We rent small assembly and inspection cells to contract manufacturers, who work them hard and store them carelessly.
For these cells we need a compact SCARA robot arm, delivered with a tilted holder for our sensor.

1. We will take 1,000 a year.
2. Reach is 250 mm and vertical stroke 150 mm. The shoulder swings ±90°, the elbow ±135°, and the tool turns ±360°.
3. It carries 3 kg at the shaft, tooling included, and presses down with 100 N.
4. Top speeds are 450°/s at the shoulder, 560°/s at the elbow, 1,100 mm/s in lift and 2,600°/s in tool rotation. Shoulder, elbow and lift reach theirs within 0.1 s with 3 kg.
5. It returns to a taught point within ±0.02 mm.
6. It bolts to our table by four M8 screws on a 120 mm square. Its fixed parts stay within 170 mm wide and 240 mm deep, plugs excluded, and nothing rises above 800 mm. It weighs 18 kg at most with its tooling.
7. The controller stands apart and supplies 200 V servo power, 24 V and 5 V. All leads unplug at the robot's rear.
8. One 15-pin D connector (30 V, 1 A), two 6 mm air lines and one 4 mm air line at 5.9 bar run from the rear to the forearm.
9. The sensor has a 25 mm barrel and weighs up to 1 kg. It is held at 45°, with its line of sight crossing the shaft's axis, and its cable is guided past the arm.
10. Renters will run the arm into its ends of travel at full speed with 3 kg. That must not damage it.
11. The load must not fall when power fails. An operator must be able to lower it by hand with the emergency stop pressed.
12. The robot must know its position after six months unplugged.
13. Our depot must be able to change any motor or belt with the base still bolted down.
14. It works indoors, in the dry. Gear grease must stay inside.

# The design

**What 0.1 seconds and full-speed crashes demand**

With both arm joints at full speed, the tip moves at 7.85 rad/s × 0.25 m + 9.77 rad/s × 0.125 m = 3.2 m/s. I estimate the moving inertia, with 3 kg and the motor rotors, at 0.58 kg m² about the shoulder and 0.134 about the elbow. The lift moves like a 13 kg mass, because its rotor and nut spin with it.

Reaching speed in 0.1 s then takes:

- Shoulder: 0.58 × 7.85 / 0.1 = 46 N m. The drive gives 56 peak, 24 rated.
- Elbow: 0.134 × 9.77 / 0.1 = 13 N m. The drive gives 23 peak, 7 rated.
- Lift: 13 × 1.1 / 0.1 + 33 N of weight = 176 N. The drive gives 330 peak, 110 rated.

The same inertias put 18 J, 6.4 J and 8 J into the hard stops.

**Two equal links**

Reach is split into 125 + 125 mm. With the elbow folded to 135°, this brings the shaft to 96 mm from the shoulder axis. A 150 + 100 mm split stops at 106 mm and wastes table close to the base.

**Joints without backlash**

One arcminute of play at the shoulder is 0.07 mm at full reach, nearly twice the 0.04 mm band that ±0.02 mm allows. An ordinary planetary gearbox therefore loses to strain wave reducers with built-in crossed roller bearings: 90 mm in diameter at the shoulder, 70 mm at the elbow. With the flexspline held, each gives 51:1, so the motors turn at 3,825 and 4,760 rpm. A 200 W servo drives the shoulder and a 100 W servo the elbow.

The elbow motor rides on the forearm. Placed in the base, it would need a shaft and belt through the shoulder, where the other motor's shaft already fills the reducer. Riding along costs only 0.5 kg × 0.125² = 0.008 kg m².

Each wave generator floats on an Oldham coupling. The unit allows its motor 0.04 mm off centre; the pilots leave 0.01 mm at the shoulder and 0.015 mm at the elbow. O-rings on the reducers' faces keep the grease in, and shaft seals keep it out of the motors. The elbow motor's 40 mm flange leaves only 0.75 mm round its 38.5 mm seat, too little for an O-ring, so a bead of flange sealant closes that joint.

**One shaft that lifts and turns**

Lifting the whole forearm is the simple alternative. With about 5 kg of forearm, 3 kg of load and the shaft, it would hold 82 N all day out of a rated 110 N. A 16 mm ball screw spline lifts only shaft and load. One nut screws it up and down, the other turns it.

The lead is 16 mm, so 1,100 mm/s is 4,125 rpm at the screw nut and 4,744 rpm at the motor, through a 40:46 belt. The screw nut must also follow the roll to hold height, so both moves together need 5,240 rpm.

A spring-applied 0.6 N m brake sits on the lift motor's shaft. The load asks 33 N × 0.016 / 2π × 40/46 = 0.07 N m of it. A roof button frees it from a 24 V feed that the stop circuit never cuts.

**Ten to one in a narrow forearm**

The roll needs 10:1. In one belt stage from a 16-tooth pinion, the big pulley has 160 teeth and measures 153 mm, in a forearm 121 mm wide. Two stages fit: 16 to 48, then 18 to 60 teeth. Peak torque of 5.2 N m on a 28.6 mm pitch radius pulls 182 N, just over the second belt's 180 N limit, so the controller must cap the motor current at 5.1 N m of roll torque.

**Stops that renters will hit**

Urethane takes the blow at the ends of shoulder, elbow and lift; the roll has no stop, and only the controller keeps it from winding up the sensor's cable. At the shoulder, one hardened 10 mm pin stops the swing both ways at ±92°. An 18 mm pad and a 3 mm sleeve wall give 7.7 mm, at about 4.7 kN. The pin bends at 4,700 N × 10.5 mm / 98.2 mm³ = 503 MPa, which calls for hardened steel. Two dowels take the shear from the steel top plate into the base. A second pin on the front bar takes no blow and is a spare.

Three sleeved screws stop the elbow at ±137.5°. An 8 mm buffer ends the lift's downstroke and a 3 mm one its upstroke.

**Cast bodies, folded box**

Base, first link and forearm are A356 castings. Milling the base from solid would start from 144 × 138 × 211 mm, over 11 kg. Its deep hollow suits sand casting round a core, with 7 mm column walls. Link and forearm draw cleanly from metal dies, which suit 1,000 a year. Only seats, faces and holes are machined. The forearm's cover is injection moulded ABS. Rear box and cable post are lasered and folded steel, welded together. Hubs, three of the pulleys and most tool pieces are turned; the tool bracket is milled. The flanged pulleys, motors, reducers, shaft and nuts, belts, brake and connectors are bought.

**Cables over the elbow**

Motor shafts fill both reducers, so cables cannot pass through the joints. They climb a post, cross in a 42 mm conduit and drop into the forearm on the elbow axis, where the hose end swivels. The harness carries motor, encoder, brake, lamp, button, user and earth leads and three air tubes. The leads unplug at both ends, except the earth, which is screwed to the forearm.

A lithium cell backs up the encoders: 1.2 Ah / 0.2 mA = 6,000 h, or 250 days.

**The tilted sensor holder**

A tube with a 26 mm bore slopes at 45° and is gripped near its lower end by a bracket. The line of sight crosses the shaft axis 44 mm beyond the tube. A 46 mm spool hangs the holder low, leaving 52 mm between the tube's upper end and the link at the top of the stroke. Without it 6 mm would remain, too little for the sensor's cable. A stainless strip on the nose guides that cable.

**Building it and taking it apart**

The shoulder drive, reducer, top plate and link go on from above. The forearm is built on the bench, lowered into the link and bolted from below; box, harness and cover follow. Slotted plates tension the belts. The elbow motor lifts out with its wave generator through a 34.5 mm bore once cover and roof plate are off and two screws are out. The shoulder motor is the slow one: the whole arm must come off before its drive can leave the base.

**Verdict on each need**

The model that follows still lacks a riser under the base, a brake on the roll motor, a ring behind the lower collar and a lower set of sensor screws, and larger reducers if the buyer refuses the slower start, and a stronger and quicker lift brake if the buyer refuses the 55 mm drop. Each of these holds up its release.

- Volume: processes suit 1,000 a year.
- Reach: met, 250 mm.
- Stroke: 150 mm at the bare shaft, but missed with the holder over the table. Only about 65 mm is usable there, because the holder's lowest edge hangs 159 mm below the shaft's end and reaches the table first. A full stroke needs a 95 mm riser under the base: 65 + 95 = 160 mm, enough for the lift's buffer to act first. Its walls and its bolts have to be worked out.
- Ranges: met joint by joint, missed in combination. Beyond ±124° at the elbow, the lower collar can meet a corner of the top plate or bar. When shoulder and elbow add up to more than ±195°, the nose meets the cable post. The folded holder meets the base. Only controller zones guard these places, and shoulder and elbow coast without brakes. The controller slows the arm ahead of them and shorts the motors' windings when power is cut, with stopping angles to be tested. Can the buyer spare these corners?
- 3 kg and 100 N: to be tested. The lift's rated 110 N covers the 33 N of weight and the 100 N of press, which the weight helps; the bearings await a load test.
- Speeds and 0.1 s: to be tested joint by joint, since the inertias are estimates. Missed when shoulder and elbow start together the same way at full reach: the 3.4 kg of load and shaft then adds 3.4 × 0.125 × 0.25 × 98 = 10 N m to the shoulder's 46 and 3.4 × 0.125 × 0.25 × 78.5 = 8 N m to the elbow's 13, and the forearm's own mass takes them past their peaks of 56 and 23 N m. Does the buyer accept that? If not, both joints need larger reducers, in a wider base and link. The lift motor's 5,240 rpm is covered, as the 100 W motors are bought for 6,000.
- ±0.02 mm: to be tested.
- Table bolts: met by the base, with four 9 mm holes on a 120 mm square; the riser must repeat them.
- Size: met in plan, 146 mm wide and 211 mm deep; height to be tested. The conduit's crown is at about 672 mm and rises to roughly 695 mm as the arm swings, 790 mm with the riser, only 10 mm under the limit.
- Mass: to be weighed with riser and roll brake. Without them it is 15.1 kg estimated, leaving 2.9 kg for both, and for the larger reducers and wider castings if they come.
- Supply, plugs, user lines: met. The power connector is rated 250 V for the 200 V supply, the D connector 30 V and 1 A, and every lead unplugs at the rear plate. Two 6 mm air lines and one 4 mm line run through; their unions and tubes must be ordered for 5.9 bar.
- Sensor: 45° and the crossing are met as drawn, the grip is not shown. Three M3 screws near the tube's upper end hold the barrel, which stays loose by 1 mm in the bore below them. Three more are needed lower down, and their hold on 1 kg in a crash has to be worked out. The guide strip bears 24 N at its tip and is no handle.
- Crashes: missed in those corners and where the holder comes down on the table, because metal meets there before the urethane does, and at the top of the lift; elsewhere to be tested. The shoulder bearing sees about 5.5 kN sideways. The lower collar holds by friction and may slip in an upward crash, even with the tool clamp behind it, which also holds by friction. The collar must rest on a ring in a shaft groove, to be worked out for that blow.
- Power failure: missed. The brake holds the screw nut, but the roll has none, so the load tries to screw the shaft down through that nut with 33 N × 0.016 m / 2π = 0.08 N m, and only the roll drive's friction resists. The roll motor needs a brake too; room for it and its two leads has to be found. The brake also closes in about 20 ms, so the shaft can run 22 mm at full speed, then 7.9 J / (271 N − 33 N) = 33 mm more against the brake's 271 N. Does the buyer allow this drop of 55 mm? If not, the lift needs a stronger and quicker brake. Once released by hand, it sinks under its load; the controller shorts the lift motor to keep that slow, to be tested.
- Six months unplugged: met with a new cell, 250 days calculated. The cell cannot be recharged, so it must be changed before a second long storage.
- Service with the base bolted down: met, slowly for the shoulder motor, and for the lift motor and the belts, because the ball screw has to come out before these.
- Grease: to be tested. Both arm motors are sealed off. The elbow motor's bead of sealant must be laid afresh whenever that motor is changed.
- Indoors, in the dry: this asks for no seals against water, and the model has none.

design.py (build123d, millimetres) builds the pieces and their assembly, and ends with product, the parts list, where each made piece names the folder of its shop programs. Its other words: bodies: what moves as one, the first standing still; joins: how the copies of a body hold; joints: a tree, each at 0 in the pose drawn; couples: gears, screws, belts and cables; cables: drawn only; order: each copy with the way it comes from, and how far; show: about six seconds of the product at work; stands: false if it is held, hung or bolted down; mounted: what a wall, door or bench holds; slings: cloth or cord fast to two bodies; yearly: how many are made in a year; spec: the ratings, loads, sizes and flows of such a product; drives: what moves each axis; tools: tool points with their payload; unit: two parts of one bought reducer or screw. Part 1 of 4:

FILE: design.py
"""Compact four-axis SCARA robot: 250 mm reach, 150 mm stroke, with a slanted tube holder as its tool."""

import functools
import math
from typing import NamedTuple

from build123d import *


# ---------------------------------------------------------------- axes and pose
LINK = 125                                   # shoulder to elbow, and elbow to shaft
SHOULDER, ELBOW, TOOL_TURN = 23, -125, 109   # angles as drawn
SHOULDER_RANGE, ELBOW_RANGE, ROLL_RANGE = 90, 135, 360
STROKE, STROKE_LEFT = 150, 27.5              # the whole stroke, and what is left of it upward
LINK_Z, FRAME_Z = 234, 300                   # undersides of first link and forearm over the table
FIT, LEAD_IN = 0.04, 0.5                     # a pilot's clearance; chamfer at bores and spigots
CLOSE_FIT = 0.01                             # at the pilots that centre a motor on its reducer
PITCH = {3: 0.5, 4: 0.7, 5: 0.8, 6: 1.0, 8: 1.25}
CLEAR = {3: 3.4, 4: 4.5, 5: 5.5, 6: 6.6}
UP, DOWN, AHEAD, BACK, LEFT, RIGHT = (0, 0, 1), (0, 0, -1), (1, 0, 0), (-1, 0, 0), (0, 1, 0), (0, -1, 0)
CUT = Mode.SUBTRACT


class Holes(NamedTuple):
    """A set of like holes: their mouths, the way out of the metal, and how they are finished."""
    d: float
    depth: float
    at: list
    out: tuple = UP
    kind: str = "drill"      # drill, ream, ream blind, tap (blind) or tap through
    seat: tuple = ()         # counterbore: diameter, depth
    sink: float = 0          # countersink: diameter

    def places(self, above=0):
        return [Plane(Vector(p) + Vector(self.out).normalized() * above, z_dir=self.out).location for p in self.at]


class Reducer(NamedTuple):
    """Catalogue sizes of a hat-type strain wave unit with a crossed roller bearing."""
    d: float
    length: float
    ring: float              # height of brim and outer ring together
    brim: float
    output_d: float
    cup_d: float
    roller_r: float
    ring_circle: float
    ring_screws: int
    output_circle: float
    output_screws: int
    seal_d: float


class Servo(NamedTuple):
    """Catalogue sizes of an AC servo motor."""
    square: float
    body: float
    encoder: float
    flange: float
    pilot_d: float
    pilot: float
    shaft_d: float
    shaft: float
    circle: float
    screw: int
    screws: int
    end_screw: int           # the thread in the shaft's end, and its depth
    end_depth: float


class Socket(NamedTuple):
    """Catalogue sizes of a D-shaped panel socket; shells are length and width."""
    screws: float
    flange: float
    rear: tuple
    front: tuple
    cut: tuple


def polar(r, angle, z=None, about=(0, 0)):
    x, y = about[0] + r * math.cos(math.radians(angle)), about[1] + r * math.sin(math.radians(angle))
    return (x, y) if z is None else (x, y, z)


def circle_of(d, count, z, first=0, about=(0, 0)):
    return [polar(d / 2, first + 360 * k / count, z, about) for k in range(count)]


def at_height(points, z):
    return [(p[0], p[1], z) for p in points]


# ---------------------------------------------------------------- bought drives
SIZE_20 = Reducer(90, 33.5, 19, 3, 70, 50, 36.5, 84, 12, 62, 16, 53)
SIZE_14 = Reducer(70, 28.5, 15.5, 2.5, 50, 35, 27, 64, 8, 44, 8, 37)
REDUCTION = 51                               # 50 : 1 gearing with the flexspline held
CAM_H, CAM_WEB = 9, 3.5
# Each cam floats on an Oldham ring and centres itself in its flexspline. The unit allows its motor 0.04 off centre; the pilots leave 0.01 (shoulder) and 0.015 (elbow).
OLDHAM_D, OLDHAM_BORE, OLDHAM_T, OLDHAM_DOG, OLDHAM_FLOAT = 30, 23.5, 2.5, (4, 1.1), 0.3      # dogs: width, height
COUPLED_H = CAM_H + OLDHAM_T + CAM_WEB
SEAL_CORD, SEAL_GROOVE, SEAL_GROOVE_W = 1.5, 1.15, 2.1      # 23% squeeze
SERVO_200 = Servo(60, 72, 26, 7, 50, 3, 14, 30, 70, 5, 4, 4, 10)
SERVO_100 = Servo(40, 58, 24, 5, 30, 2.5, 8, 25, 46, 4, 2, 3, 8)
FLAT, PLUG_Y, PLUG_OUT = 0.5, 7, 9           # depth of the shafts' two flats; the motors' plugs
HUB_D, HUB_PILOT_D, HUB_PILOT, HUB_CIRCLE, HUB_TAP = 24, 11, 9, 17, 5.5
HUB_SET_Z, SHOULDER_HUB_H, ELBOW_HUB_H = 7, 31.5, 16.5
LEAD_SOCKET = (8, 4, 4)                      # keyed two-pin socket of brake, lamp and buttons: length, width, depth

# ---------------------------------------------------------------- hard stops
# Urethane, with no steel standing proud; pads 55 Shore D, the rest 95 Shore A. At full speed with 3 kg, rotors included, a blow squeezes it by 37%:
#   shoulder 18 J: pad and sleeve, 21 mm, by 7.7 at 4.7 kN (post and plate are anchored for 6 kN); elbow 6.4 J: two sleeves, 15 mm, by 5.6 at 2.3 kN
SHOULDER_STOP, ELBOW_STOP = SHOULDER_RANGE + 2, ELBOW_RANGE + 2.5          # where the urethane first touches, either way
STOP_HEAD_D, STOP_HEAD, SLEEVE_BORE = 13, 8, 12.6                          # the elbow's sleeves are stretched 3% over an M8 cap head and its bush
BUFFER_BUSH = (STOP_HEAD_D, 9, 2.5)                                        # steel under the urethane: outside, bore, height
POST_PIN_D, POST_PIN_L, PIN_GRIP = 10, 36, 0.02                            # hardened dowel pin to DIN 6325, pressed right through the plate
POST_SLEEVE, BUFFER_SLEEVE = (16, 9.7, 16), (28, SLEEVE_BORE, BUFFER_BUSH[2] + STOP_HEAD)
BAR_SLEEVE = (13, *POST_SLEEVE[1:])                                        # on the bar's post, which takes no blow: the dog's pad passes inside it, the elbow's barrel outside
RIB_R, RIB_W, RIB_Z, RIB_EDGE = 62.5, 16, 2, 1
DOG_TIP, DOG_ROOT = 6, (45, 17)                                            # the dog's thickness at its tip; the foot of its back: along, across
STOP_PAD, STOP_PAD_R = (13, 12, 18), 56.5                                  # length, height, thickness; sunk to the rib's middle
RIB_PAD = (11, 12, 3)                                                      # on the rib's other flank, which does not reach the post
POST_R, ELBOW_STOP_R = 62, 60
RIB_TO_POST = math.degrees(math.asin((STOP_PAD[2] + POST_SLEEVE[0] / 2) / POST_R))
POST_ANGLE = 180 - SHOULDER_STOP - RIB_TO_POST
DOG_ANGLE = POST_ANGLE - SHOULDER_STOP - RIB_TO_POST                       # a dog under the beam meets the same post from the other side; it stands 6 past the beam's edge
ELBOW_STOP_ANGLE = 180 - ELBOW_STOP - 2 * math.degrees(math.asin(BUFFER_SLEEVE[0] / 2 / ELBOW_STOP_R))

# ---------------------------------------------------------------- base
FOOT, FOOT_H, FOOT_R, BOLT_SQUARE = 138, 12, 6, 120      # table face: four M8 on a 120 mm square
COLUMN_R, BASE_H, BASE_WALL, DECK = 54, 211, 7, 14
FLANK_X, NECK_X, BASE_REAR, NECK_HALF = -42, -59, -72, 45.3
NECK_BOSS_D, NECK_BOSS_Y = 9, 46.4           # four spot-faced bosses carry the rear box clear of the cast neck
HATCH_HALF, HATCH_Z = 36, (19, 193)          # opening from the base into the rear box
BASE_BORE, BASE_DRAFT = 86, 1.1
FLANGE_H, FLANGE_SPIGOT, RECESS, FLANGE_CIRCLE, NOTCH_W, NOTCH_Z = 18, 4, 2, 100, 8, 10
TOP_REAR, TOP_SEAM, TOP_HALF, TOP_T, TOP_BAR, TOP_MOUTH = -61, 54.5, 73, 20, 15, 40
HEAD_X, HEAD_R = 56, 6                       # the deck is square in front, and carries the top plate under its post
TOP_BOLTS, HEAD_BOLT, BAR_SCREW_Y = [(-54, -38), (-54, 38)], (45, 45), 60      # the third bolt lies under the beam
DOWELS, DOWEL_D, DOWEL_L, DOWEL_PLAY = [(45, -45), (-41, 45.5)], 8, 20, 0.05   # they take a blow on the post, 5.6 kN each at most
POSTS = [polar(POST_R, POST_ANGLE), (TOP_SEAM + TOP_BAR / 2, -39.5)]      # the stop, and a spare on the bar that stands clear of dog and elbow
EARTH_SPOT_D = 16                            # milled flat under an earth terminal
BOX_SCREW_X, BOX_SCREW_Z = -65, (49, 168)

BASE_FOOT_HOLES = [Holes(9, FOOT_H + 1, circle_of(BOLT_SQUARE * math.sqrt(2), 4, 0, 45), DOWN),
                   Holes(6, FOOT_H + 1, [(BOLT_SQUARE / 2, y, 0) for y in (-40, 40)], DOWN, "ream")]
BASE_FLANGE_TAPS = Holes(4, 9, circle_of(FLANGE_CIRCLE, 8, BASE_H), UP, "tap")
BASE_PLATE_TAPS = [Holes(6, 12, at_height(TOP_BOLTS, BASE_H), UP, "tap"), Holes(6, DECK + 1, at_height([HEAD_BOLT], BASE_H), UP, "tap through")]
BASE_DOWEL_HOLES = Holes(DOWEL_D - PIN_GRIP, DOWEL_L / 2 + 0.5, at_height(DOWELS, BASE_H), UP, "ream blind")
BASE_SIDE_TAPS = [Holes(4, NECK_BOSS_Y - HATCH_HALF, [(BOX_SCREW_X, s * NECK_BOSS_Y, z) for z in BOX_SCREW_Z], (0, s, 0), "tap through") for s in (-1, 1)]
BASE_EARTH_TAP = Holes(4, 8, [(BASE_REAR + 2, -40.7, 100)], BACK, "tap")
FLANGE_HOLES = Holes(CLEAR[4], NOTCH_Z, at_height(BASE_FLANGE_TAPS.at, NOTCH_Z))
FLANGE_RING_TAPS = Holes(3, 8, circle_of(SIZE_20.ring_circle, SIZE_20.ring_screws, FLANGE_H - RECESS), UP, "tap")
FLANGE_MOTOR_TAPS = Holes(5, 11, circle_of(SERVO_200.circle, 4, -FLANGE_SPIGOT, 45), DOWN, "tap")
TOP_HOLES = [Holes(CLEAR[6], TOP_T, at_height([*TOP_BOLTS, HEAD_BOLT], TOP_T)), Holes(POST_PIN_D, TOP_T, at_height(POSTS[:1], TOP_T), UP, "ream"),
             Holes(DOWEL_D + DOWEL_PLAY, DOWEL_L / 2 + 2, at_height(DOWELS, 0), DOWN, "ream blind"),
             Holes(5, 13, [(TOP_SEAM, s * BAR_SCREW_Y, TOP_T / 2) for s in (-1, 1)], AHEAD, "tap")]
BAR_HOLES = Holes(CLEAR[5], TOP_BAR, [(TOP_SEAM + TOP_BAR, s * BAR_SCREW_Y, TOP_T / 2) for s in (-1, 1)], AHEAD, seat=(10, 6))
BAR_POST_HOLE = Holes(POST_PIN_D, TOP_T, at_height(POSTS[1:], TOP_T), UP, "ream")

# ---------------------------------------------------------------- rear box, post and connector plate
THICK, SHEET, THIN, BEND_R = 2.0, 1.5, 1.0, 1.5
CLINCH = {3: (4.2, 6.3, 1.5), 4: (5.4, 7.9, 2)}      # self-clinching nuts: hole, body, height
BOX_REAR, BOX_HALF, BOX_Z0, BOX_Z1, BOX_FLAP_X = -107.5, 48.5, 13, 211, -74
WINDOW_HALF, WINDOW_Z = 42.5, (18.5, 162)    # clears the corners of the panel nuts, however they stand
POST_REAR, POST_FRONT, POST_Y, POST_HALF, POST_TOP, POST_LIP = -136, -78, 5, 30, 374, 11
POST_KNEE, POST_SCREW_Y, POST_SCREW_Z, POST_TOP_T = 197, 23.5, (204, 364), 3
SLOT_FRONT, SLOT_HALF, SLOT_Z = -84, 23, 185                              # the harness's way from the post into the box
TRIM_WALL, TRIM_LIP, TRIM_REAR = 1, 2.5, -103                             # rubber on that slot's edges
CONDUIT_FOOT = (-107, POST_Y)
PANEL_X, PANEL_HALF, PANEL_Z = BOX_REAR - SHEET, 46.5, (13, 172)
PANEL_SCREWS = [(y, z) for y in (-39, 39) for z in (64, 167)]             # y and z, like the rest on this plate
POWER_AT, SIGNAL_AT, USER_AT, RESET_AT = (23, 38), (35, 104), (4, 67), (-16, 157)
REAR_AIR_AT = [(-9, 46), (-33, 50), (-33, 29)]
HOOD_AT, HOOD_W, HOOD_H, HOOD_DEEP, HOOD_EAR = (-11, 104), 42, 33, 22, 9
HOOD_SCREWS = [(HOOD_AT[0] + s * (HOOD_W / 2 + 5.5), HOOD_AT[1]) for s in (-1, 1)]
CELL_D, CELL_L, CELL_LEAD_AT, GROMMET_D = 14.5, 25, (3, 114.5), 5          # 1/2 AA cell
CELL_SCREWS = [(HOOD_AT[0], HOOD_AT[1] + s * 11.8) for s in (-1, 1)]
PANEL_EARTH_AT, TERMINAL_T, BARREL = (-25, 94), 0.8, (5.8, 0, 8)            # under the hood
BOX_EARTH_AT = (-10, 177)                    # inside the post's knee
TOOTHED = {3: (6, 0.4), 4: (8, 0.5)}         # captive toothed washers: outside, thickness
HARNESS_PLUG, HARNESS_PLUG_AT = (12, 26, 40), (-53, 20.5, 105)
USER_PLUG, USER_PLUG_X = (9, 24, 22), -70                                 # passes the D socket's cut-out
EARTH_PLUG, EARTH_PLUGS_AT = (6, 6, 24), [(-90, -20, 52), (-90, -38.5, 135)]
ESCUTCHEON, ESCUTCHEON_Y = (37, 21), -10
BOARD_SCREWS = [(14, 157), (-17, 141), (22, 81), (-28, 81)]
BOARD_W, BOARD_H, BOARD_R, BOARD_T, BOARD_Z, BOARD_GAP = 68, 88, 2, 1.6, 117, 22
BOARD_HOLES = [(y, z - BOARD_Z) for y, z in BOARD_SCREWS]
ENCODER_HEADERS = [(-24, 8), (-12, 8), (0, 8), (12, 8)]                   # on the board, for J1 to J4
SIGNAL_HEADER, CELL_HEADER, RESET_HEADER, LAMP_HEADER = (0, -22), (27, 4), (-26, 34), (2, 32)
POWER_STEM, AIR_STEM, BUTTON_STEM, LAMP_STEM, LENS_THREAD, CONDUIT_STEM = 28, 12, 12, 22, 18, 40
DSUB = Socket(33.3, 12.5, (28.3, 10.7), (25.4, 7.9), (29.6, 11.4))       # DA-15 to IEC 60807-3; lengths to the sharp corners of the D
SIGNAL = Socket(57, 9, (48.2, 6.2), (48.2, 6.2), (49, 7))                 # 68-way half-pitch shell
D_ANGLE, SOCKET_FLANGE, SOCKET_FRONT, SOCKET_DEEP, SOCKET_HOLE = 80, 1, 6.2, 11, 3.1
JACK_AF, JACK_H, JACK_STUD = 4.75, 5.8, 6.5                               # screw locks to IEC 60807-3
JACK_THREAD, JACK_PITCH, JACK_DEPTH = 2.84, 0.635, 4.5                    # 4-40 UNC

# ---------------------------------------------------------------- first link (z from its underside)
SHOULDER_R, ELBOW_R, BEAM_Z, LINK_H, COLLAR_H, COLLAR_R, LINK_DRAFT = 49.8, 43.5, 14, 54, 63, 42, 1.1
LINK_PLAN = [(0, 0, SHOULDER_R), (LINK, 0, ELBOW_R)]
CAP_T, CAP_D, ELBOW_CAP_D = 2, 98, 86
SHOULDER_SEAT = BASE_H + FLANGE_H - RECESS + SIZE_20.length - LINK_Z
ELBOW_SEAT = FRAME_Z + RECESS - SIZE_14.length - LINK_Z
LINK_FLOOR = 9.5
SKIRT_D, SKIRT_H, WELL_D, BOSS_D = 92, 17, 88, 42
ELBOW_WELL_D, ELBOW_STEP, UNDER_WELL_D = 73, 48, 72
BEAM_WALL, BEAM_WEB, BEAM_ROOF = 5, 14, 7
SIDE_SCREWS, SIDE_HEAD_R = [(68, 34), (-30, 44)], 4                       # on the elbow's drafted barrel: angle, height
LINK_SHOULDER_HOLES = Holes(CLEAR[3], LINK_FLOOR, circle_of(SIZE_20.output_circle, SIZE_20.output_screws, SHOULDER_SEAT + LINK_FLOOR))
LINK_ELBOW_HOLES = Holes(CLEAR[3], LINK_FLOOR, circle_of(SIZE_14.output_circle, SIZE_14.output_screws, ELBOW_SEAT - LINK_FLOOR, about=(LINK, 0)), DOWN)
LINK_CAP_TAPS = Holes(4, 8, [(0, y, LINK_H) for y in (-14.5, 14.5)], UP, "tap")
LINK_BUFFER_TAP = Holes(8, 16, [(LINK - ELBOW_STOP_R, 0, LINK_H)], UP, "tap")
LINK_UNDER_TAPS = Holes(3, 6, circle_of(79, 3, CAP_T, about=(LINK, 0)), DOWN, "tap")
LINK_SIDE_TAPS = [Holes(4, 7, [polar(ELBOW_R - (z - BEAM_Z - SIDE_HEAD_R) * math.tan(math.radians(LINK_DRAFT)), angle, z, (LINK, 0))], polar(1, angle, 0), "tap") for angle, z in SIDE_SCREWS]

# ---------------------------------------------------------------- forearm (origin under the elbow, x toward the shaft)
PLAN = [(LINK, 0, 44), (-50, 4, 40), (-50, -37, 40), (62, -37, 40)]       # the corners of the seam: x, y, radius
ROOM = [(93, 31, 8), (-50, 4, 35), (-50, -37, 35), (62, -37, 35), (100, -47.5, 8)]
NOSE_ROOM = [(LINK, 0, 30), (88, -10, 37)]
SEAM, FRAME_TAPER, FRAME_EDGE, FLOOR, PAD, SEAT = 52, 3.5, 3, 7, 11.5, 10
EARTH_SPOT = 6
CAM_WAY_D, MOTOR_RING_H = 34.5, 4            # the elbow's motor lifts out through this bore with its wave generator; a ring centres it
MOTOR_RING_D, MOTOR_RING_RIM, MOTOR_RING_SEAT = 38, 1.4, (38.5, 1.5)
PAD_D, SPOT_D, ELBOW_PAD_D, ELBOW_SEAT_D, NOSE_PAD_D = 14, 10, 72, 58, 78
LUGS, LUG_R, LUG_H, LUG_FLOOR = [(-45, 50), (98, 50), (-45, -83), (98, -70)], 7, 10, 3
LUG_ROOTS = [(-45, 38.5), (98, 38.5), (-45, -71.5), (92.7, -59.8)]
ROOF, COVER_TAPER, COVER_WALL, COVER_EDGE, RIDGE_X, NOSE_SLOPE = 178, 3.3, 2.4, 4, 90, 28
NOSE_SCREW_ANGLE = 23
SLEEVE_D, SLEEVE_FOOT, SLEEVE_TOP, SLEEVE_HOLE = 44, 140, 183, 35
LAMP_AT, RELEASE_AT, DSUB_AT, AIR_AT = (49, -43), (1, -47), (53, 11), [(35, 26), (52, 26), (69, 26)]
ROOF_WINDOW, ROOF_WINDOW_R = 64, 10          # round the conduit's fitting
ROOF_PLUG_AT = (10, -24, 118)                  # the user cable's plug
USER_Z, USER_X, USER_Y = 174.5, (-42, 87), (-63, 36)
REAR_LEG_Y, FRONT_LEG_Y, LEG_FOOT = (-3, 31), (-19, 19), 13

# ball screw spline: 16 mm shaft, 16 mm lead, compact nuts
SHAFT_D, SHAFT_BORE, SHAFT_LEAD, SHAFT_TOP, SHAFT_L = 16, 11, 16, 221, 325
END_THREAD, END_PITCH, END_RELIEF = 15, 1, (13.6, 2)                         # the upper end, for the stop nut
NUT_D, NUT_FLANGE_D, NUT_FLANGE, NUT_CIRCLE, NUT_RING, SPIGOT_D, SPIGOT = 48, 64, 6, 56, 21, 36, 10
NUT_POCKET_D = NUT_FLANGE_D + 0.05
SPLINE_NUT_L, SCREW_NUT_L, SPLINE_CIRCLE, SCREW_CIRCLE = 50, 40, 30, 25
STOP_D, STOP_H, STOP_BUFFER, STOP_SLIT, STOP_SCREW_X, LOWER_STOP = 30, 14, 3, 1.2, 11.5, -55
BUFFER_BORE = 15.5                           # stretched 3% onto the shaft
STOP_NUT_EDGE = 1.5                          # its top chamfer
# The down stop: at 1100 mm/s with 3 kg the lift's 8 J squeeze this buffer by 2.8 mm, at 5.6 kN; that is 110 MPa in the shaft's relief and 16 MPa in the nut's thread.
NUT_BUFFER = (STOP_D, 17, 8)                 # on the screw nut's end: outside, bore, height
HOUSING_H, HOUSING_SCREWS = 9, [(LINK + 37, 0), (110, 35), (LINK, -40)]
HOUSING_R, HOUSING_LOBE_R = 40.5, 41.3       # the lobe backs the cover under its nose screw
HOUSING_PLAN = [(LINK, 0, HOUSING_R), (*polar(HOUSING_LOBE_R - 10, NOSE_SCREW_ANGLE, about=(LINK, 0)), 10), (LINK, 0, HOUSING_R), (110, 33, 7), (93, 14, 7), (93, -14, 7), (LINK - 1, -39, 6)]

# 3GT belt drives, whose teeth fill their grooves without play; a 9 mm belt may pull 180 N
BELT_PITCH, PITCH_LINE, TOOTH_D, TOOTH_H, BELT_W, BELT_T = 3, 0.38, 1.8, 1.14, 9, 1.25
FLARE_D, FLARE_DEPTH, PINION_HUB_D, PINION_HUB = 3, 0.55, 18, 6
LIFT_TEETH, SCREW_TEETH = 40, 46
PINION_TEETH, IDLER_TEETH, IDLER_PINION_TEETH, SPLINE_TEETH = 16, 48, 18, 60
LIFT_AT, IDLER_AT, ROLL_AT = (59.5, 8), (57, -42.5), (-51.5, -42.5)
PULLEY_H, PULLEY_WEB, PULLEY_BORE, LOW_BELT, HIGH_BELT = 10, 4, 17, 20.5, 32.5
HEAD_WELL_D, HEAD_WELL = 34, 1.2             # in the screw pulley, for its screws' heads
SPACER_H, PLATE_T, SLOT_TRAVEL = 36, 4, 3
SLOT_WASHER = (8, 0.8)                       # captive, to ISO 10673, on the screws in the slots: outside, thickness; they take 2.5 N m, for the aluminium spacers
PLATE_Z = SEAT + SPACER_H
LIFT_SPACERS, IDLER_SPACERS = [(35, -15.5), (87, 31), (29, 29)], [(88, -26), (22, -42.5), (86, -53)]      # each motor's weight falls between its three spacers
ROLL_SPACERS, LEG_SPACERS = [(-25, -64), (-58, -15), (-77, -30)], [(-49.5, 4), (-49.5, 24)]
ROLL_SLACK = 21                              # the roll motor comes down this much nearer the idler, inside its slack belt
SPACERS = LIFT_SPACERS + IDLER_SPACERS + ROLL_SPACERS + LEG_SPACERS
LEG_SCREWS = [(94.5, -12), (94.5, 12)]
BRAKE_D, BRAKE_H, BRAKE_EAR, BRAKE_CIRCLE, BRAKE_GAP = 37, 16, 3, 52, 17
BRAKE_LEAD_ANGLE, BRAKE_LEAD_Z = 165, -11
BEARING_D, BEARING_BORE, BEARING_W, BEARING_HUB = 22, 8, 7, 12.5          # 608
HOLDER_T, HOLDER_D, HOLDER_LIP, HOLDER_LIP_D, HOLDER_CIRCLE = 6, 34, 2, 18, 27.5
BEARING_SPACER = (21.9, 19, 12)              # spreads the two bearings against the belts' overhung pull
INNER_SPACER = (11.5, 8.1, BEARING_SPACER[2])      # between their inner rings, so that no press force passes through the balls
HOLDER_H = HOLDER_LIP + 2 * BEARING_W + BEARING_SPACER[2]
IDLER_HUB_D, IDLER_HEAD, IDLER_BORE, IDLER_JOURNAL, IDLER_SEAT = 11, 2, 8.02, 8.004, 7.98      # journal: k5
IDLER_END = LOW_BELT - 1.5 - PINION_HUB
IDLER_SHAFT_L, IDLER_FLATS = PLATE_Z + HOLDER_H - IDLER_END, PLATE_Z - 1 - IDLER_END

FRAME_SPACER_TAPS = Holes(4, SEAT, at_height(SPACERS, SEAT), UP, "tap through")
FRAME_MOTOR_TAPS = Holes(4, SEAT, circle_of(SERVO_100.circle, 2, SEAT, 45), UP, "tap through")
FRAME_NUT_TAPS = Holes(4, SEAT, circle_of(NUT_CIRCLE, 6, SEAT, 30, (LINK, 0)), UP, "tap through")
FRAME_HOUSING_TAPS = Holes(4, 10, at_height(HOUSING_SCREWS, SEAM), UP, "tap")
FRAME_LUG_TAPS = Holes(4, 8, at_height(LUGS, SEAM), UP, "tap")
FRAME_RING_TAPS = Holes(3, PAD - RECESS, circle_of(SIZE_14.ring_circle, SIZE_14.ring_screws, RECESS), DOWN, "tap through")
FRAME_STOP_TAPS = Holes(8, PAD, [polar(ELBOW_STOP_R, s * ELBOW_STOP_ANGLE, 0) for s in (-1, 1)], DOWN, "tap through")
FRAME_STRIP_TAPS = Holes(3, 7, [(157.5, y, 0) for y in (-6, 6)], DOWN, "tap")
FRAME_EARTH_TAP = Holes(4, EARTH_SPOT, [(-69, 8, EARTH_SPOT)], UP, "tap through")
HOUSING_HOLES = [Holes(CLEAR[4], HOUSING_H, at_height(HOUSING_SCREWS, HOUSING_H)),
                 Holes(4, HOUSING_H, circle_of(NUT_CIRCLE, 6, HOUSING_H, 30, (LINK, 0)), UP, "tap through"),
                 Holes(4, HOUSING_H, at_height(LEG_SCREWS, HOUSING_H), UP, "tap through")]
HOUSING_NOSE_TAP = Holes(3, 6.5, [polar(HOUSING_LOBE_R, NOSE_SCREW_ANGLE, HOUSING_H / 2, (LINK, 0))], polar(1, NOSE_SCREW_ANGLE, 0), "tap")
COVER_NOSE_HOLE = Holes(CLEAR[3], COVER_WALL + 0.5, [polar(PLAN[0][2] - 0.05, NOSE_SCREW_ANGLE, SEAM + HOUSING_H / 2, (LINK, 0))], HOUSING_NOSE_TAP.out)
HOLDER_TAPS = Holes(3, 7, circle_of(HOLDER_CIRCLE, 2, HOLDER_H, 90), UP, "tap")
SPLINE_PULLEY_HOLES = Holes(CLEAR[4], PULLEY_WEB, circle_of(SPLINE_CIRCLE, 6, 0), DOWN, sink=9)
SCREW_PULLEY_HOLES = Holes(CLEAR[4], PULLEY_WEB - HEAD_WELL, circle_of(SCREW_CIRCLE, 6, HEAD_WELL), DOWN)

# ---------------------------------------------------------------- conduit
CONDUIT_D, CONDUIT_ROOT, CONDUIT_BORE, CORRUGATION = 42, 38, 36.6, 6
FITTING_BORE, FITTING_H, FITTING_GRIP, FITTING_D, FITTING_RIBS = 34, 38, 14, 59, 24
INSERT_H, INSERT_Z = 12, 2
BUNDLE = {"J2 power": (4.5, 12.5, 0), "J3 power": (4.5, 12.5, 180), "J4 power": (4.5, 12.5, 288),      # diameter, and place in the conduit: radius, angle
          "J2 encoder": (4.5, 12.5, 324), "J3 encoder": (4.5, 12.5, 144), "J4 encoder": (4.5, 12.5, 252),
          "air 1": (4, 12.5, 36), "air 2": (6, 12, 72), "air 3": (6, 12, 108), "user": (5.5, 12, 216), "earth": (2.5, 5.5, 315),
          **{f"{name} {k + 1}": (2, 5.5, angle + 50 * k) for name, angle in (("lamp", 10), ("button", 110), ("brake", 210)) for k in (0, 1)}}
ARCH = [(0, 3, 470), (0.02, 8, 535), (0.1, 12, 592), (0.27, 14, 634), (0.52, 14, 651), (0.73, 11, 641), (0.885, 7, 611), (0.975, 3, 565)]   # share of the span, bow, height

# ---------------------------------------------------------------- strip and tool
STRIP_X, STRIP_W, STRIP_T, STRIP_FOOT_X, STRIP_KNEE, STRIP_TIP, STRIP_LEAN = 182, 30, 3, 151.5, 213, 37, 20
STRIP_HOLE_Y, STRIP_HOLE_Z, STRIP_TIP_HOLE = 9.5, (16, 46, 125, 204), 26
CLAMP_D, CLAMP_H, DISC_D, DISC_T, DISC_CIRCLE, CLAMP_SCREW_X = 37, 36, 62, 6, 50, 12
SPOOL_H, SPOOL_NECK, TOOL_PILOT_D, TOOL_PILOT = 46, 32, 24, 2
BRACKET_W, BRACKET_X, BRACKET_H, BRACKET_KNEE, BRACKET_R = 46, (-20, 15), 36, 10, 9
TUBE_MOUTH, TUBE_SLOPE, TUBE_D, TUBE_BORE, TUBE_L, TUBE_SPIGOT_D = (-116, 1), 45, 42, 26, 88, 34
JAW_T, JAW_HALF, RING_D, RING_H = 20, 26, 46, 12
CLAMP_HOLES = Holes(CLEAR[4], DISC_T, circle_of(DISC_CIRCLE, 4, DISC_T, 75))
SPOOL_TAPS = Holes(4, DISC_T, at_height(CLAMP_HOLES.at, SPOOL_H), UP, "tap through")
SPOOL_HOLES = Holes(CLEAR[3], DISC_T, at_height(CLAMP_HOLES.at, 0), DOWN)      # their key goes through the threads above
SPARE_HOLES = Holes(5.5, DISC_T, circle_of(DISC_CIRCLE, 4, DISC_T, 30))
SPOOL_SPARES = [SPARE_HOLES._replace(at=at_height(SPARE_HOLES.at, z), out=way) for z, way in ((0, DOWN), (SPOOL_H, UP))]
ADAPTER_HOLES = [Holes(3, DISC_T, at_height(SPOOL_HOLES.at, DISC_T), UP, "tap through"),
                 Holes(CLEAR[4], DISC_T, [(0, y, DISC_T) for y in (-17.5, 17.5)], sink=9.2)]
BRACKET_TAPS = Holes(4, 10, at_height(ADAPTER_HOLES[1].at, 0), UP, "tap")
BRACKET_SIDE_TAPS = [Holes(3, 6, [(11, s * BRACKET_W / 2, z) for z in (-16, -30)], (0, s, 0), "tap") for s in (-1, 1)]
TUBE_TAPS = [Holes(3, (TUBE_D - TUBE_BORE) / 2 + 0.5, [polar(TUBE_D / 2, a, 9)], polar(1, a, 0), "tap through") for a in (40, 160, 280)]
RING_TAPS = [Holes(4, (RING_D - TUBE_SPIGOT_D) / 2 + 0.5, [polar(RING_D / 2, a, RING_H / 2)], polar(1, a, 0), "tap through") for a in (60, 150)]


# ================================================================ features that many pieces share
def turned(points, at=(0, 0), mode=Mode.ADD):
    """Revolves an outline of (radius, z) points about an upright axis."""
    with BuildSketch(Plane((*at, 0), x_dir=AHEAD, z_dir=RIGHT)) as outline:
        Polygon(*points, align=None)
    revolve(outline.sketch, Axis((*at, 0), UP), mode=mode)


def discs(d, z0, z1, at=((0, 0),), mode=Mode.ADD, taper=0):
    with BuildSketch(Plane.XY.offset(z0)) as rounds:
        with Locations(*[p[:2] for p in at]):
            Circle(d / 2)
    extrude(rounds.sketch, z1 - z0, taper=taper, mode=mode)


def block(x0, x1, y0, y1, z0, z1, mode=Mode.ADD):
    with Locations(((x0 + x1) / 2, (y0 + y1) / 2, (z0 + z1) / 2)):
        Box(abs(x1 - x0), abs(y1 - y0), abs(z1 - z0), mode=mode)


def seat(d, mouth, floor, at=(0, 0)):
    """A bore with a lead-in at its mouth."""
    inward = math.copysign(LEAD_IN, floor - mouth)
    turned([(0, mouth), (d / 2 + LEAD_IN, mouth), (d / 2, mouth + inward), (d / 2, floor), (0, floor)], at, CUT)


def drill(*sets):
    """Cuts sets of holes; threads stand at their major diameter, with the core hole three pitches deeper."""
    for holes in sets:
        r, z = holes.d / 2, -holes.depth
        outline = [(r, 0.3), (r, z)]
        if holes.kind == "tap":
            outline += [(r - PITCH[holes.d] / 2, z), (r - PITCH[holes.d] / 2, z - 3 * PITCH[holes.d])]
        if holes.seat:
            outline[:1] = [(holes.seat[0] / 2, 0.3), (holes.seat[0] / 2, -holes.seat[1]), (r, -holes.seat[1])]
        if holes.sink:
            outline[:1] = [(holes.sink / 2, 0), (r, r - holes.sink / 2)]
        outline = [(0, outline[0][1]), *outline, (0, outline[-1][1])]
        bit = Solid.revolve(Face(Wire.make_polygon([(u, 0, v) for u, v in outline])), 360, Axis.Z)
        with Locations(*holes.places()):
            add(bit, mode=CUT)


def seal_groove(unit, face, way):
    inner, outer = ((unit.seal_d + SEAL_CORD + s * SEAL_GROOVE_W) / 2 for s in (-1, 1))
    turned([(inner, face), (outer, face), (outer, face + way * SEAL_GROOVE), (inner, face + way * SEAL_GROOVE)], mode=CUT)


def wrap(corners, inset=0, z=0):
    """The face that a band would enclose round circles (x, y, radius), listed anticlockwise."""
    corners = [(x, y, r - inset) for x, y, r in corners]
    pairs = list(zip(corners, corners[1:] + corners[:1]))
    ways = [math.degrees(math.atan2(b[1] - a[1], b[0] - a[0]) - math.acos((a[2] - b[2]) / math.dist(a[:2], b[:2]))) for a, b in pairs]
    edges = []
    for k, (a, b) in enumerate(pairs):
        middle = ways[k - 1] + (ways[k] - ways[k - 1]) % 360 / 2
        edges.append(Edge.make_three_point_arc(*(polar(a[2], w, z, a) for w in (ways[k - 1], middle, ways[k]))))
        edges.append(Edge.make_line(polar(a[2], ways[k], z, a), polar(b[2], ways[k], z, b)))
    return Face(Wire(edges))


def fold(plane, points, span, t=SHEET, r=BEND_R):
    """Adds a bent strip of sheet: its middle line runs through points on the plane, its width over span along the plane's normal."""
    line, sides = [Vector(p) for p in points], []
    ways = [(b - a).normalized() for a, b in zip(line, line[1:])]
    for side in (t / 2, -t / 2):
        edges, here = [], line[0] + Vector(UP).cross(ways[0]) * side
        for corner, a, b in zip(line[1:], ways, ways[1:]):
            hand, back = math.copysign(1, a.cross(b).Z), (r + t / 2) * math.tan(math.radians(a.get_angle(b) / 2))
            centre = corner - a * back + Vector(UP).cross(a) * hand * (r + t / 2)
            arc = [centre - Vector(UP).cross(w) * hand * (r + t / 2 - hand * side) for w in (a, (a + b).normalized(), b)]
            edges += [Edge.make_line(here, arc[0]), Edge.make_three_point_arc(*arc)]
            here = arc[2]
        sides.append(Wire([*edges, Edge.make_line(here, line[-1] + Vector(UP).cross(ways[-1]) * side)]))
    ends = [Edge.make_line(sides[0] @ u, sides[1] @ u) for u in (0, 1)]
    extrude(plane.offset(span[0]) * Face(Wire([*sides[0].edges(), *sides[1].edges(), *ends])), span[1] - span[0], dir=plane.z_dir)


def d_shape(size, r=2):
    """The rounded D of a socket's shell or of its cut-out."""
    with BuildSketch(mode=Mode.PRIVATE) as shape:
        Trapezoid(*size, D_ANGLE)
        fillet(shape.vertices(), r)
    return shape.sketch


def lead_socket(plane):
    """Cuts a keyed two-pin socket under a plane."""
    length, width, depth = LEAD_SOCKET
    with BuildSketch(plane) as mouth:
        Rectangle(length, width)
        with Locations((0, width / 2)):
            Rectangle(2, 1.6)
    extrude(mouth.sketch, -depth, mode=CUT)


def tip_radius(teeth):
    return BELT_PITCH * teeth / (2 * math.pi) - PITCH_LINE


def groove_rings(teeth):
    """Diameter and centres of a 3GT pulley's grooves, and of the flares at their mouths."""
    return [(d, circle_of(2 * (tip_radius(teeth) - depth) + d, teeth, 0, 180 / teeth)) for d, depth in ((TOOTH_D, TOOTH_H), (FLARE_D, FLARE_DEPTH))]


def cut_teeth(teeth, z0, z1):
    for d, centres in groove_rings(teeth):
        discs(d, z0, z1, centres, CUT)


def radial_taps(size, outer_r, inner_r, z):
    """Two tapped holes at right angles, for set screws on a shaft's flats."""
    return [Holes(size, outer_r - inner_r + 0.6, [polar(outer_r, a, z)], polar(1, a, 0), "tap through") for a in (0, 90)]


def clamp_holes(size, x, outer_r, heights, jaw):
    """Across a slit on the +x side: the clearance hole with its counterbore, and the thread beyond the slit."""
    return [Holes(CLEAR[size], outer_r, [(x, -outer_r, z) for z in heights], RIGHT, seat=(2 * size, outer_r - jaw)),
            Holes(size, outer_r, [(x, 0, z) for z in heights], RIGHT, "tap through")]


SHOULDER_HUB_HOLES = [Holes(3, HUB_TAP, circle_of(HUB_CIRCLE, 4, SHOULDER_HUB_H, 45), UP, "tap"), *radial_taps(4, HUB_D / 2, SERVO_200.shaft_d / 2, HUB_SET_Z)]
ELBOW_HUB_HOLES = [Holes(3, HUB_TAP, circle_of(HUB_CIRCLE, 4, ELBOW_HUB_H, 45), UP, "tap"), *radial_taps(4, HUB_D / 2, SERVO_100.shaft_d / 2, HUB_SET_Z)]
SHOULDER_SOCKET = SERVO_200.shaft - (FLANGE_SPIGOT + FLANGE_H - RECESS + SIZE_20.length - COUPLED_H - SHOULDER_HUB_H)      # each hub bottoms on its shaft's end
ELBOW_SOCKET = SERVO_100.shaft - (SEAT - RECESS + SIZE_14.length - COUPLED_H - ELBOW_HUB_H)
IDLER_PULLEY_TAPS = radial_taps(4, tip_radius(IDLER_TEETH), BEARING_BORE / 2, PULLEY_H / 2)
STOP_HOLES = clamp_holes(3, STOP_SCREW_X, STOP_D / 2, [STOP_H / 2], 4)
CLAMP_SCREW_HOLES = clamp_holes(4, CLAMP_SCREW_X, CLAMP_D / 2, [DISC_T + 11, DISC_T + 26], 5)


# ================================================================ base
def base_body(stock=0):
    """The base's outside. It parts on y = 0, so foot, top and rear fall away to both sides."""
    lean = math.tan(math.radians(BASE_DRAFT))
    half = FOOT / 2
    with BuildPart() as body:
        with BuildSketch() as column_plan:
            with BuildLine():
                Polyline((0, COLUMN_R), (FLANK_X, COLUMN_R), (FLANK_X - 5, BOX_HALF), (NECK_X + 1.3, BOX_HALF), (NECK_X + 1, NECK_HALF),
                         (BASE_REAR, NECK_HALF), (BASE_REAR - lean * NECK_HALF, 0))
                mirror(about=Plane.XZ)
                ThreePointArc((0, COLUMN_R), (COLUMN_R, 0), (0, -COLUMN_R))
            make_face()
            fillet([v for v in column_plan.vertices() if FLANK_X - 6 < v.X < FLANK_X + 1], 7)
        extrude(amount=BASE_H + 2 * stock)
        with BuildSketch(Plane.XY.offset(-2 * stock)) as plan:
            Polygon(*[(s * (half + lean * (half - abs(y))), s * y) for s in (1, -1) for y in (-half, 0, half)], align=None)
            fillet([v for v in plan.vertices() if abs(v.Y) > 1], FOOT_R)
        extrude(amount=FOOT_H + lean * half + 2 * stock)
        for s in (1, -1):
            with BuildSketch(Plane.YZ):
                Polygon((0, FOOT_H + lean * half), (s * half, FOOT_H), (s * half, FOOT_H + 3), (0, FOOT_H + 3), align=None)
            wedge = extrude(amount=FOOT, both=True, mode=Mode.PRIVATE)
            column = extrude(body.faces().sort_by(Axis.Z)[-1], BASE_H + 2 * stock, dir=DOWN, mode=Mode.PRIVATE)
            add(wedge - column, mode=CUT)
        front = [e for e in body.edges() if FOOT_H - 0.1 < e.center().Z < FOOT_H + 2 and e.center().X > FLANK_X + 1
                 and abs(math.hypot(max(e.center().X, 0), e.center().Y) - COLUMN_R) < 0.1]
        fillet(front, 3)
        with BuildSketch(Plane.XY.offset(BASE_H + 2 * stock)) as head_plan:
            Polygon((0, -COLUMN_R), (HEAD_X, -COLUMN_R), (HEAD_X + lean * COLUMN_R, 0), (HEAD_X, COLUMN_R), (0, COLUMN_R), align=None)
            fillet([v for v in head_plan.vertices() if v.X > 1 and abs(v.Y) > 1], HEAD_R)
        head = extrude(amount=-2 * DECK, mode=Mode.PRIVATE)
        with BuildSketch(Plane.YZ):
            under = BASE_H - DECK
            Polygon((-COLUMN_R, under), (0, under - lean * COLUMN_R), (COLUMN_R, under), (COLUMN_R, BASE_H + DECK), (-COLUMN_R, BASE_H + DECK), align=None)
        add(head & extrude(amount=FOOT, mode=Mode.PRIVATE))
        for s in (1, -1):
            with BuildSketch(Plane((0, s * NECK_HALF, 0), x_dir=AHEAD, z_dir=(0, s, 0))):
                with Locations(*[(BOX_SCREW_X, -s * z) for z in BOX_SCREW_Z]):
                    Circle(NECK_BOSS_D / 2)
            extrude(amount=NECK_BOSS_Y - NECK_HALF + stock, taper=3)
    return body.part


def base_room(past=1):
    """The hollow of the base up to the deck, open below and at the rear."""
    inner = COLUMN_R - BASE_WALL
    with BuildPart() as room:
        with BuildSketch(Plane.XY.offset(-past)) as plan:
            with BuildLine():
                Polyline((0, inner), (FLANK_X + 4, inner - 0.6), (FLANK_X - 5, BOX_HALF - BASE_WALL - 1), (NECK_X + 1, BOX_HALF - BASE_WALL - 1), (NECK_X, 0))
                mirror(about=Plane.XZ)
                ThreePointArc((0, inner), (inner, 0), (0, -inner))
            make_face()
            fillet([v for v in plan.vertices() if v.X < -1 and abs(v.Y) > 1], 4)
        extrude(amount=BASE_H - DECK + past)
        fillet(room.faces().sort_by(Axis.Z)[-1].edges(), 3)
        with BuildSketch(Plane.YZ.offset(FLANK_X)):
            with Locations((0, sum(HATCH_Z) / 2)):
                RectangleRounded(2 * HATCH_HALF, HATCH_Z[1] - HATCH_Z[0], 8)
        extrude(amount=BASE_REAR - FLANK_X - 1 - past)
    return room.part


def make_base():
    with BuildPart() as base:
        add(base_body())
        add(base_room(), mode=CUT)
        seat(BASE_BORE, BASE_H, BASE_H - DECK - 1)
        with BuildSketch(Plane(BASE_EARTH_TAP.at[0], z_dir=BACK)):
            Circle(EARTH_SPOT_D / 2)
        extrude(amount=3, mode=CUT)
        drill(*BASE_FOOT_HOLES, BASE_FLANGE_TAPS, *BASE_PLATE_TAPS, BASE_DOWEL_HOLES, *BASE_SIDE_TAPS, BASE_EARTH_TAP)
    return base.part


def make_shoulder_flange():
    bore, spigot, recess, c = SERVO_200.pilot_d / 2, (BASE_BORE - FIT) / 2, SIZE_20.d / 2, LEAD_IN
    with BuildPart() as flange:
        turned([(bore + c, -FLANGE_SPIGOT), (spigot - c, -FLANGE_SPIGOT), (spigot, c - FLANGE_SPIGOT), (spigot, 0), (COLUMN_R, 0), (COLUMN_R, FLANGE_H - c),
                (COLUMN_R - c, FLANGE_H), (recess + c, FLANGE_H), (recess, FLANGE_H - c), (recess, FLANGE_H - RECESS), (bore, FLANGE_H - RECESS), (bore, c - FLANGE_SPIGOT)])
        with BuildSketch(Plane.XY.offset(NOTCH_Z)):
            with PolarLocations(FLANGE_CIRCLE / 2 + 5, len(FLANGE_HOLES.at)):
                SlotCenterToCenter(10, NOTCH_W)
        extrude(amount=FLANGE_H, mode=CUT)
        seal_groove(SIZE_20, -FLANGE_SPIGOT, 1)      # keeps the grease from running down past the motor
        drill(FLANGE_HOLES, FLANGE_RING_TAPS, FLANGE_MOTOR_TAPS)
    return flange.part

def make_hub(height, socket, servo, holes):
    """Carries a wave generator's coupling. A screw draws it onto the end of the motor's shaft, and two set screws bear on the flats."""
    r, pilot, bore, hole, top, c = HUB_D / 2, (HUB_PILOT_D - FIT) / 2, servo.shaft_d / 2, CLEAR[servo.end_screw] / 2, height + HUB_PILOT, LEAD_IN
    with BuildPart() as hub:
        turned([(bore + c, 0), (r - c, 0), (r, c), (r, height), (pilot, height), (pilot, top - c), (pilot - c, top), (hole, top), (hole, socket), (bore, socket), (bore, c)])
        drill(*holes)
    return hub.part


def make_shoulder_hub():
    return make_hub(SHOULDER_HUB_H, SHOULDER_SOCKET, SERVO_200, SHOULDER_HUB_HOLES)


def make_elbow_hub():
    return make_hub(ELBOW_HUB_H, ELBOW_SOCKET, SERVO_100, ELBOW_HUB_HOLES)


def make_top_plate():
    with BuildPart() as plate:
        with BuildSketch():
            with Locations(((TOP_REAR + TOP_SEAM) / 2, 0)):
                Rectangle(TOP_SEAM - TOP_REAR, 2 * TOP_HALF)
            Circle(COLUMN_R + 0.5, mode=CUT)
            with Locations((TOP_SEAM, 0)):
                Rectangle(20, TOP_MOUTH, mode=CUT)
        extrude(amount=TOP_T)
        drill(*TOP_HOLES)
    return plate.part


def make_top_bar():
    with BuildPart() as bar:
        block(TOP_SEAM, TOP_SEAM + TOP_BAR, -TOP_HALF, TOP_HALF, 0, TOP_T)
        drill(BAR_HOLES, BAR_POST_HOLE)
    return bar.part


def make_sleeve(d, bore, height):
    with BuildPart() as sleeve:
        discs(d, 0, height)
        discs(bore, 0, height, mode=CUT)
    return sleeve.part


def make_buffer_bush():
    return make_sleeve(*BUFFER_BUSH)


def make_post_sleeve():
    return make_sleeve(*POST_SLEEVE)


def make_bar_sleeve():
    return make_sleeve(*BAR_SLEEVE)


def make_buffer_sleeve():
    return make_sleeve(*BUFFER_SLEEVE)


def make_pad(size):
    with BuildPart() as pad:
        Box(*size, align=(Align.CENTER, Align.CENTER, Align.MIN))
    return pad.part


def make_stop_pad():
    return make_pad(STOP_PAD)


def make_rib_pad():
    return make_pad(RIB_PAD)


def make_stop_buffer():
    return make_sleeve(STOP_D, BUFFER_BORE, STOP_BUFFER)


def make_nut_buffer():
    return make_sleeve(*NUT_BUFFER)


# ================================================================ rear box, cable post and connector plate
SIDE_VIEW = Plane((0, 0, 0), x_dir=AHEAD, z_dir=RIGHT)       # x and z; its normal is -y
REAR_VIEW = Plane.YZ                                         # y and z
BOX_NUT_HOLES = Holes(CLINCH[3][0], THICK, [(BOX_REAR, y, z) for y, z in PANEL_SCREWS], BACK)
BOX_EARTH_HOLE = Holes(CLINCH[4][0], THICK, [(BOX_REAR, *BOX_EARTH_AT)], BACK)
POST_NUT_HOLES = Holes(CLINCH[3][0], SHEET, [(POST_REAR, POST_Y + s * POST_SCREW_Y, z) for s in (-1, 1) for z in POST_SCREW_Z], BACK)
PANEL_NUT_HOLES = [Holes(CLINCH[size][0], SHEET, [(PANEL_X, y, z) for y, z in places], BACK) for size, places in ((3, HOOD_SCREWS + CELL_SCREWS), (4, [PANEL_EARTH_AT]))]
SOCKET_SCREWS = [p for s in (-1, 1) for p in ((USER_AT[0] + s * DSUB.screws / 2, USER_AT[1]), (SIGNAL_AT[0], SIGNAL_AT[1] + s * SIGNAL.screws / 2))]


def make_rear_box():
    """A back with two sides, a top and a floor."""
    x, y, corner = BOX_REAR + THICK / 2, BOX_HALF - THICK / 2, THICK + BEND_R
    with BuildPart() as box:
        fold(Plane.XY, [(NECK_X, -y), (x, -y), (x, y), (NECK_X, y)], (BOX_Z0 + corner, BOX_Z1 - corner), THICK)
        for z, inward in ((BOX_Z0, 1), (BOX_Z1, -1)):
            middle = z + inward * THICK / 2
            fold(SIDE_VIEW, [(x, z + inward * 10), (x, middle), (BOX_FLAP_X, middle)], (corner - BOX_HALF, BOX_HALF - corner), THICK)
            for s in (-1, 1):      # the four seams are welded with the post; drawn open
                block(BOX_REAR + corner + 1, NECK_X, s * BOX_HALF, s * (BOX_HALF - THICK), z + inward * corner, z + inward * 0.2)
                block(BOX_REAR + corner + 1, BOX_FLAP_X, s * (BOX_HALF - corner), s * (BOX_HALF - THICK - 0.2), z, z + inward * THICK)
        for front, half in ((SLOT_FRONT, SLOT_HALF), (TRIM_REAR, SLOT_HALF + TRIM_LIP + 0.5)):
            block(BOX_REAR, front, POST_Y - half, POST_Y + half, SLOT_Z, BOX_Z1, CUT)
        with BuildSketch(REAR_VIEW.offset(BOX_REAR)):
            with Locations((0, sum(WINDOW_Z) / 2)):
                RectangleRounded(2 * WINDOW_HALF, WINDOW_Z[1] - WINDOW_Z[0], 3)
            with Locations((RESET_AT[0] + 14, WINDOW_Z[1])):
                RectangleRounded(56, 12, 3)
            with Locations(*[(y + math.copysign(3, y), z) for y, z in PANEL_SCREWS if z < WINDOW_Z[1]]):
                SlotCenterToCenter(6, 10, mode=CUT)
        extrude(amount=THICK, mode=CUT)
        drill(BOX_NUT_HOLES, BOX_EARTH_HOLE, *[Holes(CLEAR[4], THICK, [(p[0], math.copysign(BOX_HALF, p[1]), p[2]) for p in taps.at], taps.out) for taps in BASE_SIDE_TAPS])
    return box.part


def make_cable_post():
    front, rear, y, corner = POST_FRONT - SHEET / 2, POST_REAR + SHEET / 2, POST_HALF - SHEET / 2, SHEET + BEND_R
    tail = POST_KNEE - (BOX_REAR - POST_REAR) + 4
    with BuildPart() as post:
        fold(Plane.XY, [(rear, POST_Y + POST_LIP - POST_HALF), (rear, POST_Y - y), (front, POST_Y - y), (front, POST_Y + y), (rear, POST_Y + y), (rear, POST_Y + POST_HALF - POST_LIP)],
             (POST_KNEE + 2, POST_TOP - POST_TOP_T))
        block(BOX_REAR, POST_FRONT, -BOX_HALF, BOX_HALF, POST_KNEE, BOX_Z1, CUT)
        for s in (-1, 1):
            with BuildSketch(SIDE_VIEW.offset(-POST_Y - s * y)):
                Polygon((POST_REAR + corner + 1, POST_KNEE + 3), (POST_REAR + corner + 1, POST_KNEE - corner - 0.5), (BOX_REAR - 4.5, tail + 1), (BOX_REAR, tail + 1), (BOX_REAR, POST_KNEE + 3), align=None)
            extrude(amount=SHEET / 2, both=True)
        drill(POST_NUT_HOLES)
    return post.part


def make_post_top():
    """Carries the conduit's fixed end in a weld nut, so that the fitting is tightened from outside; welded to the post's walls all round."""
    with BuildPart() as top:
        with BuildSketch():
            RectangleRounded(POST_FRONT - POST_REAR, 2 * POST_HALF, SHEET + BEND_R)
            Circle(CONDUIT_STEM / 2 + 0.2, mode=CUT)
        extrude(amount=POST_TOP_T)
    return top.part


def make_post_cover():
    x, run = POST_REAR - SHEET / 2, PANEL_X - POST_REAR - 3
    with BuildPart() as cover:
        fold(SIDE_VIEW, [(x, POST_TOP), (x, POST_KNEE - 0.5), (x + run, POST_KNEE - 0.5 - run)], (-POST_HALF - POST_Y, POST_HALF - POST_Y))
        drill(Holes(CLEAR[3], SHEET, [(POST_REAR - SHEET, y, z) for _, y, z in POST_NUT_HOLES.at], BACK))
    return cover.part


def make_connector_plate():
    with BuildPart() as plate:
        with BuildSketch(REAR_VIEW.offset(PANEL_X)):
            with Locations((0, sum(PANEL_Z) / 2)):
                RectangleRounded(2 * PANEL_HALF, PANEL_Z[1] - PANEL_Z[0], 2)
            for d, places in ((POWER_STEM + 0.4, [POWER_AT]), (AIR_STEM + 0.3, REAR_AIR_AT), (BUTTON_STEM + 0.3, [RESET_AT]), (GROMMET_D, [CELL_LEAD_AT]), (CLEAR[3], PANEL_SCREWS + BOARD_SCREWS), (SOCKET_HOLE, SOCKET_SCREWS)):
                with Locations(*places):
                    Circle(d / 2, mode=CUT)
            with Locations(USER_AT):
                add(d_shape(DSUB.cut), mode=CUT)
            with Locations(SIGNAL_AT):
                RectangleRounded(*SIGNAL.cut, 1.5, rotation=90, mode=CUT)
        extrude(amount=SHEET)
        drill(*PANEL_NUT_HOLES)
    return plate.part


def make_battery_hood():
    """Stands on z = 0, over the backup cell."""
    x, y, top, corner = (HOOD_W - THIN) / 2, (HOOD_H - THIN) / 2, HOOD_DEEP - THIN / 2, 2 * THIN
    with BuildPart() as hood:
        fold(SIDE_VIEW, [(-x - HOOD_EAR, THIN / 2), (-x, THIN / 2), (-x, top), (x, top), (x, THIN / 2), (x + HOOD_EAR, THIN / 2)], (corner - HOOD_H / 2, HOOD_H / 2 - corner), THIN, THIN)
        fold(Plane.YZ, [(-y, 0.3), (-y, top), (y, top), (y, 0.3)], (corner - HOOD_W / 2, HOOD_W / 2 - corner), THIN, THIN)
        drill(Holes(CLEAR[3], THIN, [(p[0] - HOOD_AT[0], 0, THIN) for p in HOOD_SCREWS]))
    return hood.part


def make_escutcheon():
    with BuildPart() as plate:
        with BuildSketch():
            with Locations((RESET_AT[0] - ESCUTCHEON_Y, 0)):
                RectangleRounded(*ESCUTCHEON, 1)
            Circle(BUTTON_STEM / 2 + 0.15, mode=CUT)
        extrude(amount=THIN)
    return plate.part


def make_relay_board():
    with BuildPart() as board:
        with BuildSketch():
            RectangleRounded(BOARD_W, BOARD_H, BOARD_R)
            with Locations(*BOARD_HOLES):
                Circle(1.6, mode=CUT)
        extrude(amount=BOARD_T)
    return board.part


# ================================================================ first link
def lug_plan(angle, tip, root):
    """The outline of the rib or of the dog. One flank lies on the ray at this angle; tip and root are the corners of the other: along the ray, across it."""
    with BuildSketch(mode=Mode.PRIVATE) as plan:
        Polygon(*[(0, 0), (RIB_R, 0), tip, root][::1 if tip[1] > 0 else -1], rotation=angle, align=None)
    return plan.sketch


def lug_corners(plan):
    """The roots and tips of rib and dog."""
    return [v for v in plan.vertices() if math.hypot(v.X, v.Y) < RIB_R + 1 and abs(v.X) > RIB_W]


def beam_pockets():
    """Two pockets under the beam, between the hubs and on either side of a web."""
    with BuildPart() as pockets:
        with BuildSketch(Plane.XY.offset(BEAM_Z)) as plan:
            add(wrap(LINK_PLAN, BEAM_WALL))
            for x, _, r in LINK_PLAN:
                with Locations((x, 0)):
                    Circle(r + 1, mode=CUT)
            Rectangle(2 * LINK, BEAM_WEB, mode=CUT)
            Rectangle(LINK, RIB_W, rotation=DOG_ANGLE, align=(Align.MIN, Align.CENTER), mode=CUT)      # solid over the dog
            fillet(plan.vertices(), 5)
        extrude(amount=LINK_H - BEAM_Z - BEAM_ROOF, taper=2)
        fillet(pockets.edges().group_by(Axis.Z)[-1], 3)
    return list(pockets.solids())


def link_body(stock=0):
    """The link's outside with the pockets under its beam. It parts at the beam's underside."""
    lean = math.tan(math.radians(LINK_DRAFT))
    with BuildPart() as body:
        with BuildSketch(Plane.XY.offset(BEAM_Z)) as plan:
            add(wrap(LINK_PLAN))
            Rectangle(RIB_R, RIB_W, align=(Align.MAX, Align.CENTER))
            fillet(lug_corners(plan), RIB_EDGE)
        extrude(amount=LINK_H - BEAM_Z, taper=LINK_DRAFT)
        with BuildSketch(Plane(origin=(0, 0, BEAM_Z), x_dir=AHEAD, z_dir=DOWN)) as skirt:
            add(lug_plan(-DOG_ANGLE, (RIB_R, DOG_TIP), DOG_ROOT))
            add(lug_plan(180, (RIB_R, -RIB_W / 2), (0, -RIB_W / 2)))
            Circle(SHOULDER_R)
            fillet(lug_corners(skirt), RIB_EDGE)
        extrude(amount=BEAM_Z - RIB_Z, taper=LINK_DRAFT)
        for x, r, top, foot in ((0, SHOULDER_R, RIB_Z, -stock), (LINK, ELBOW_R, BEAM_Z, CAP_T - stock)):
            turned([(0, top), (r - (BEAM_Z - top) * lean, top), (r - (BEAM_Z - foot) * lean, foot), (0, foot)], (x, 0))
        discs(2 * COLLAR_R, LINK_H, COLLAR_H + stock, [(LINK, 0)], taper=LINK_DRAFT)
        add(beam_pockets(), mode=CUT)
    return body.part
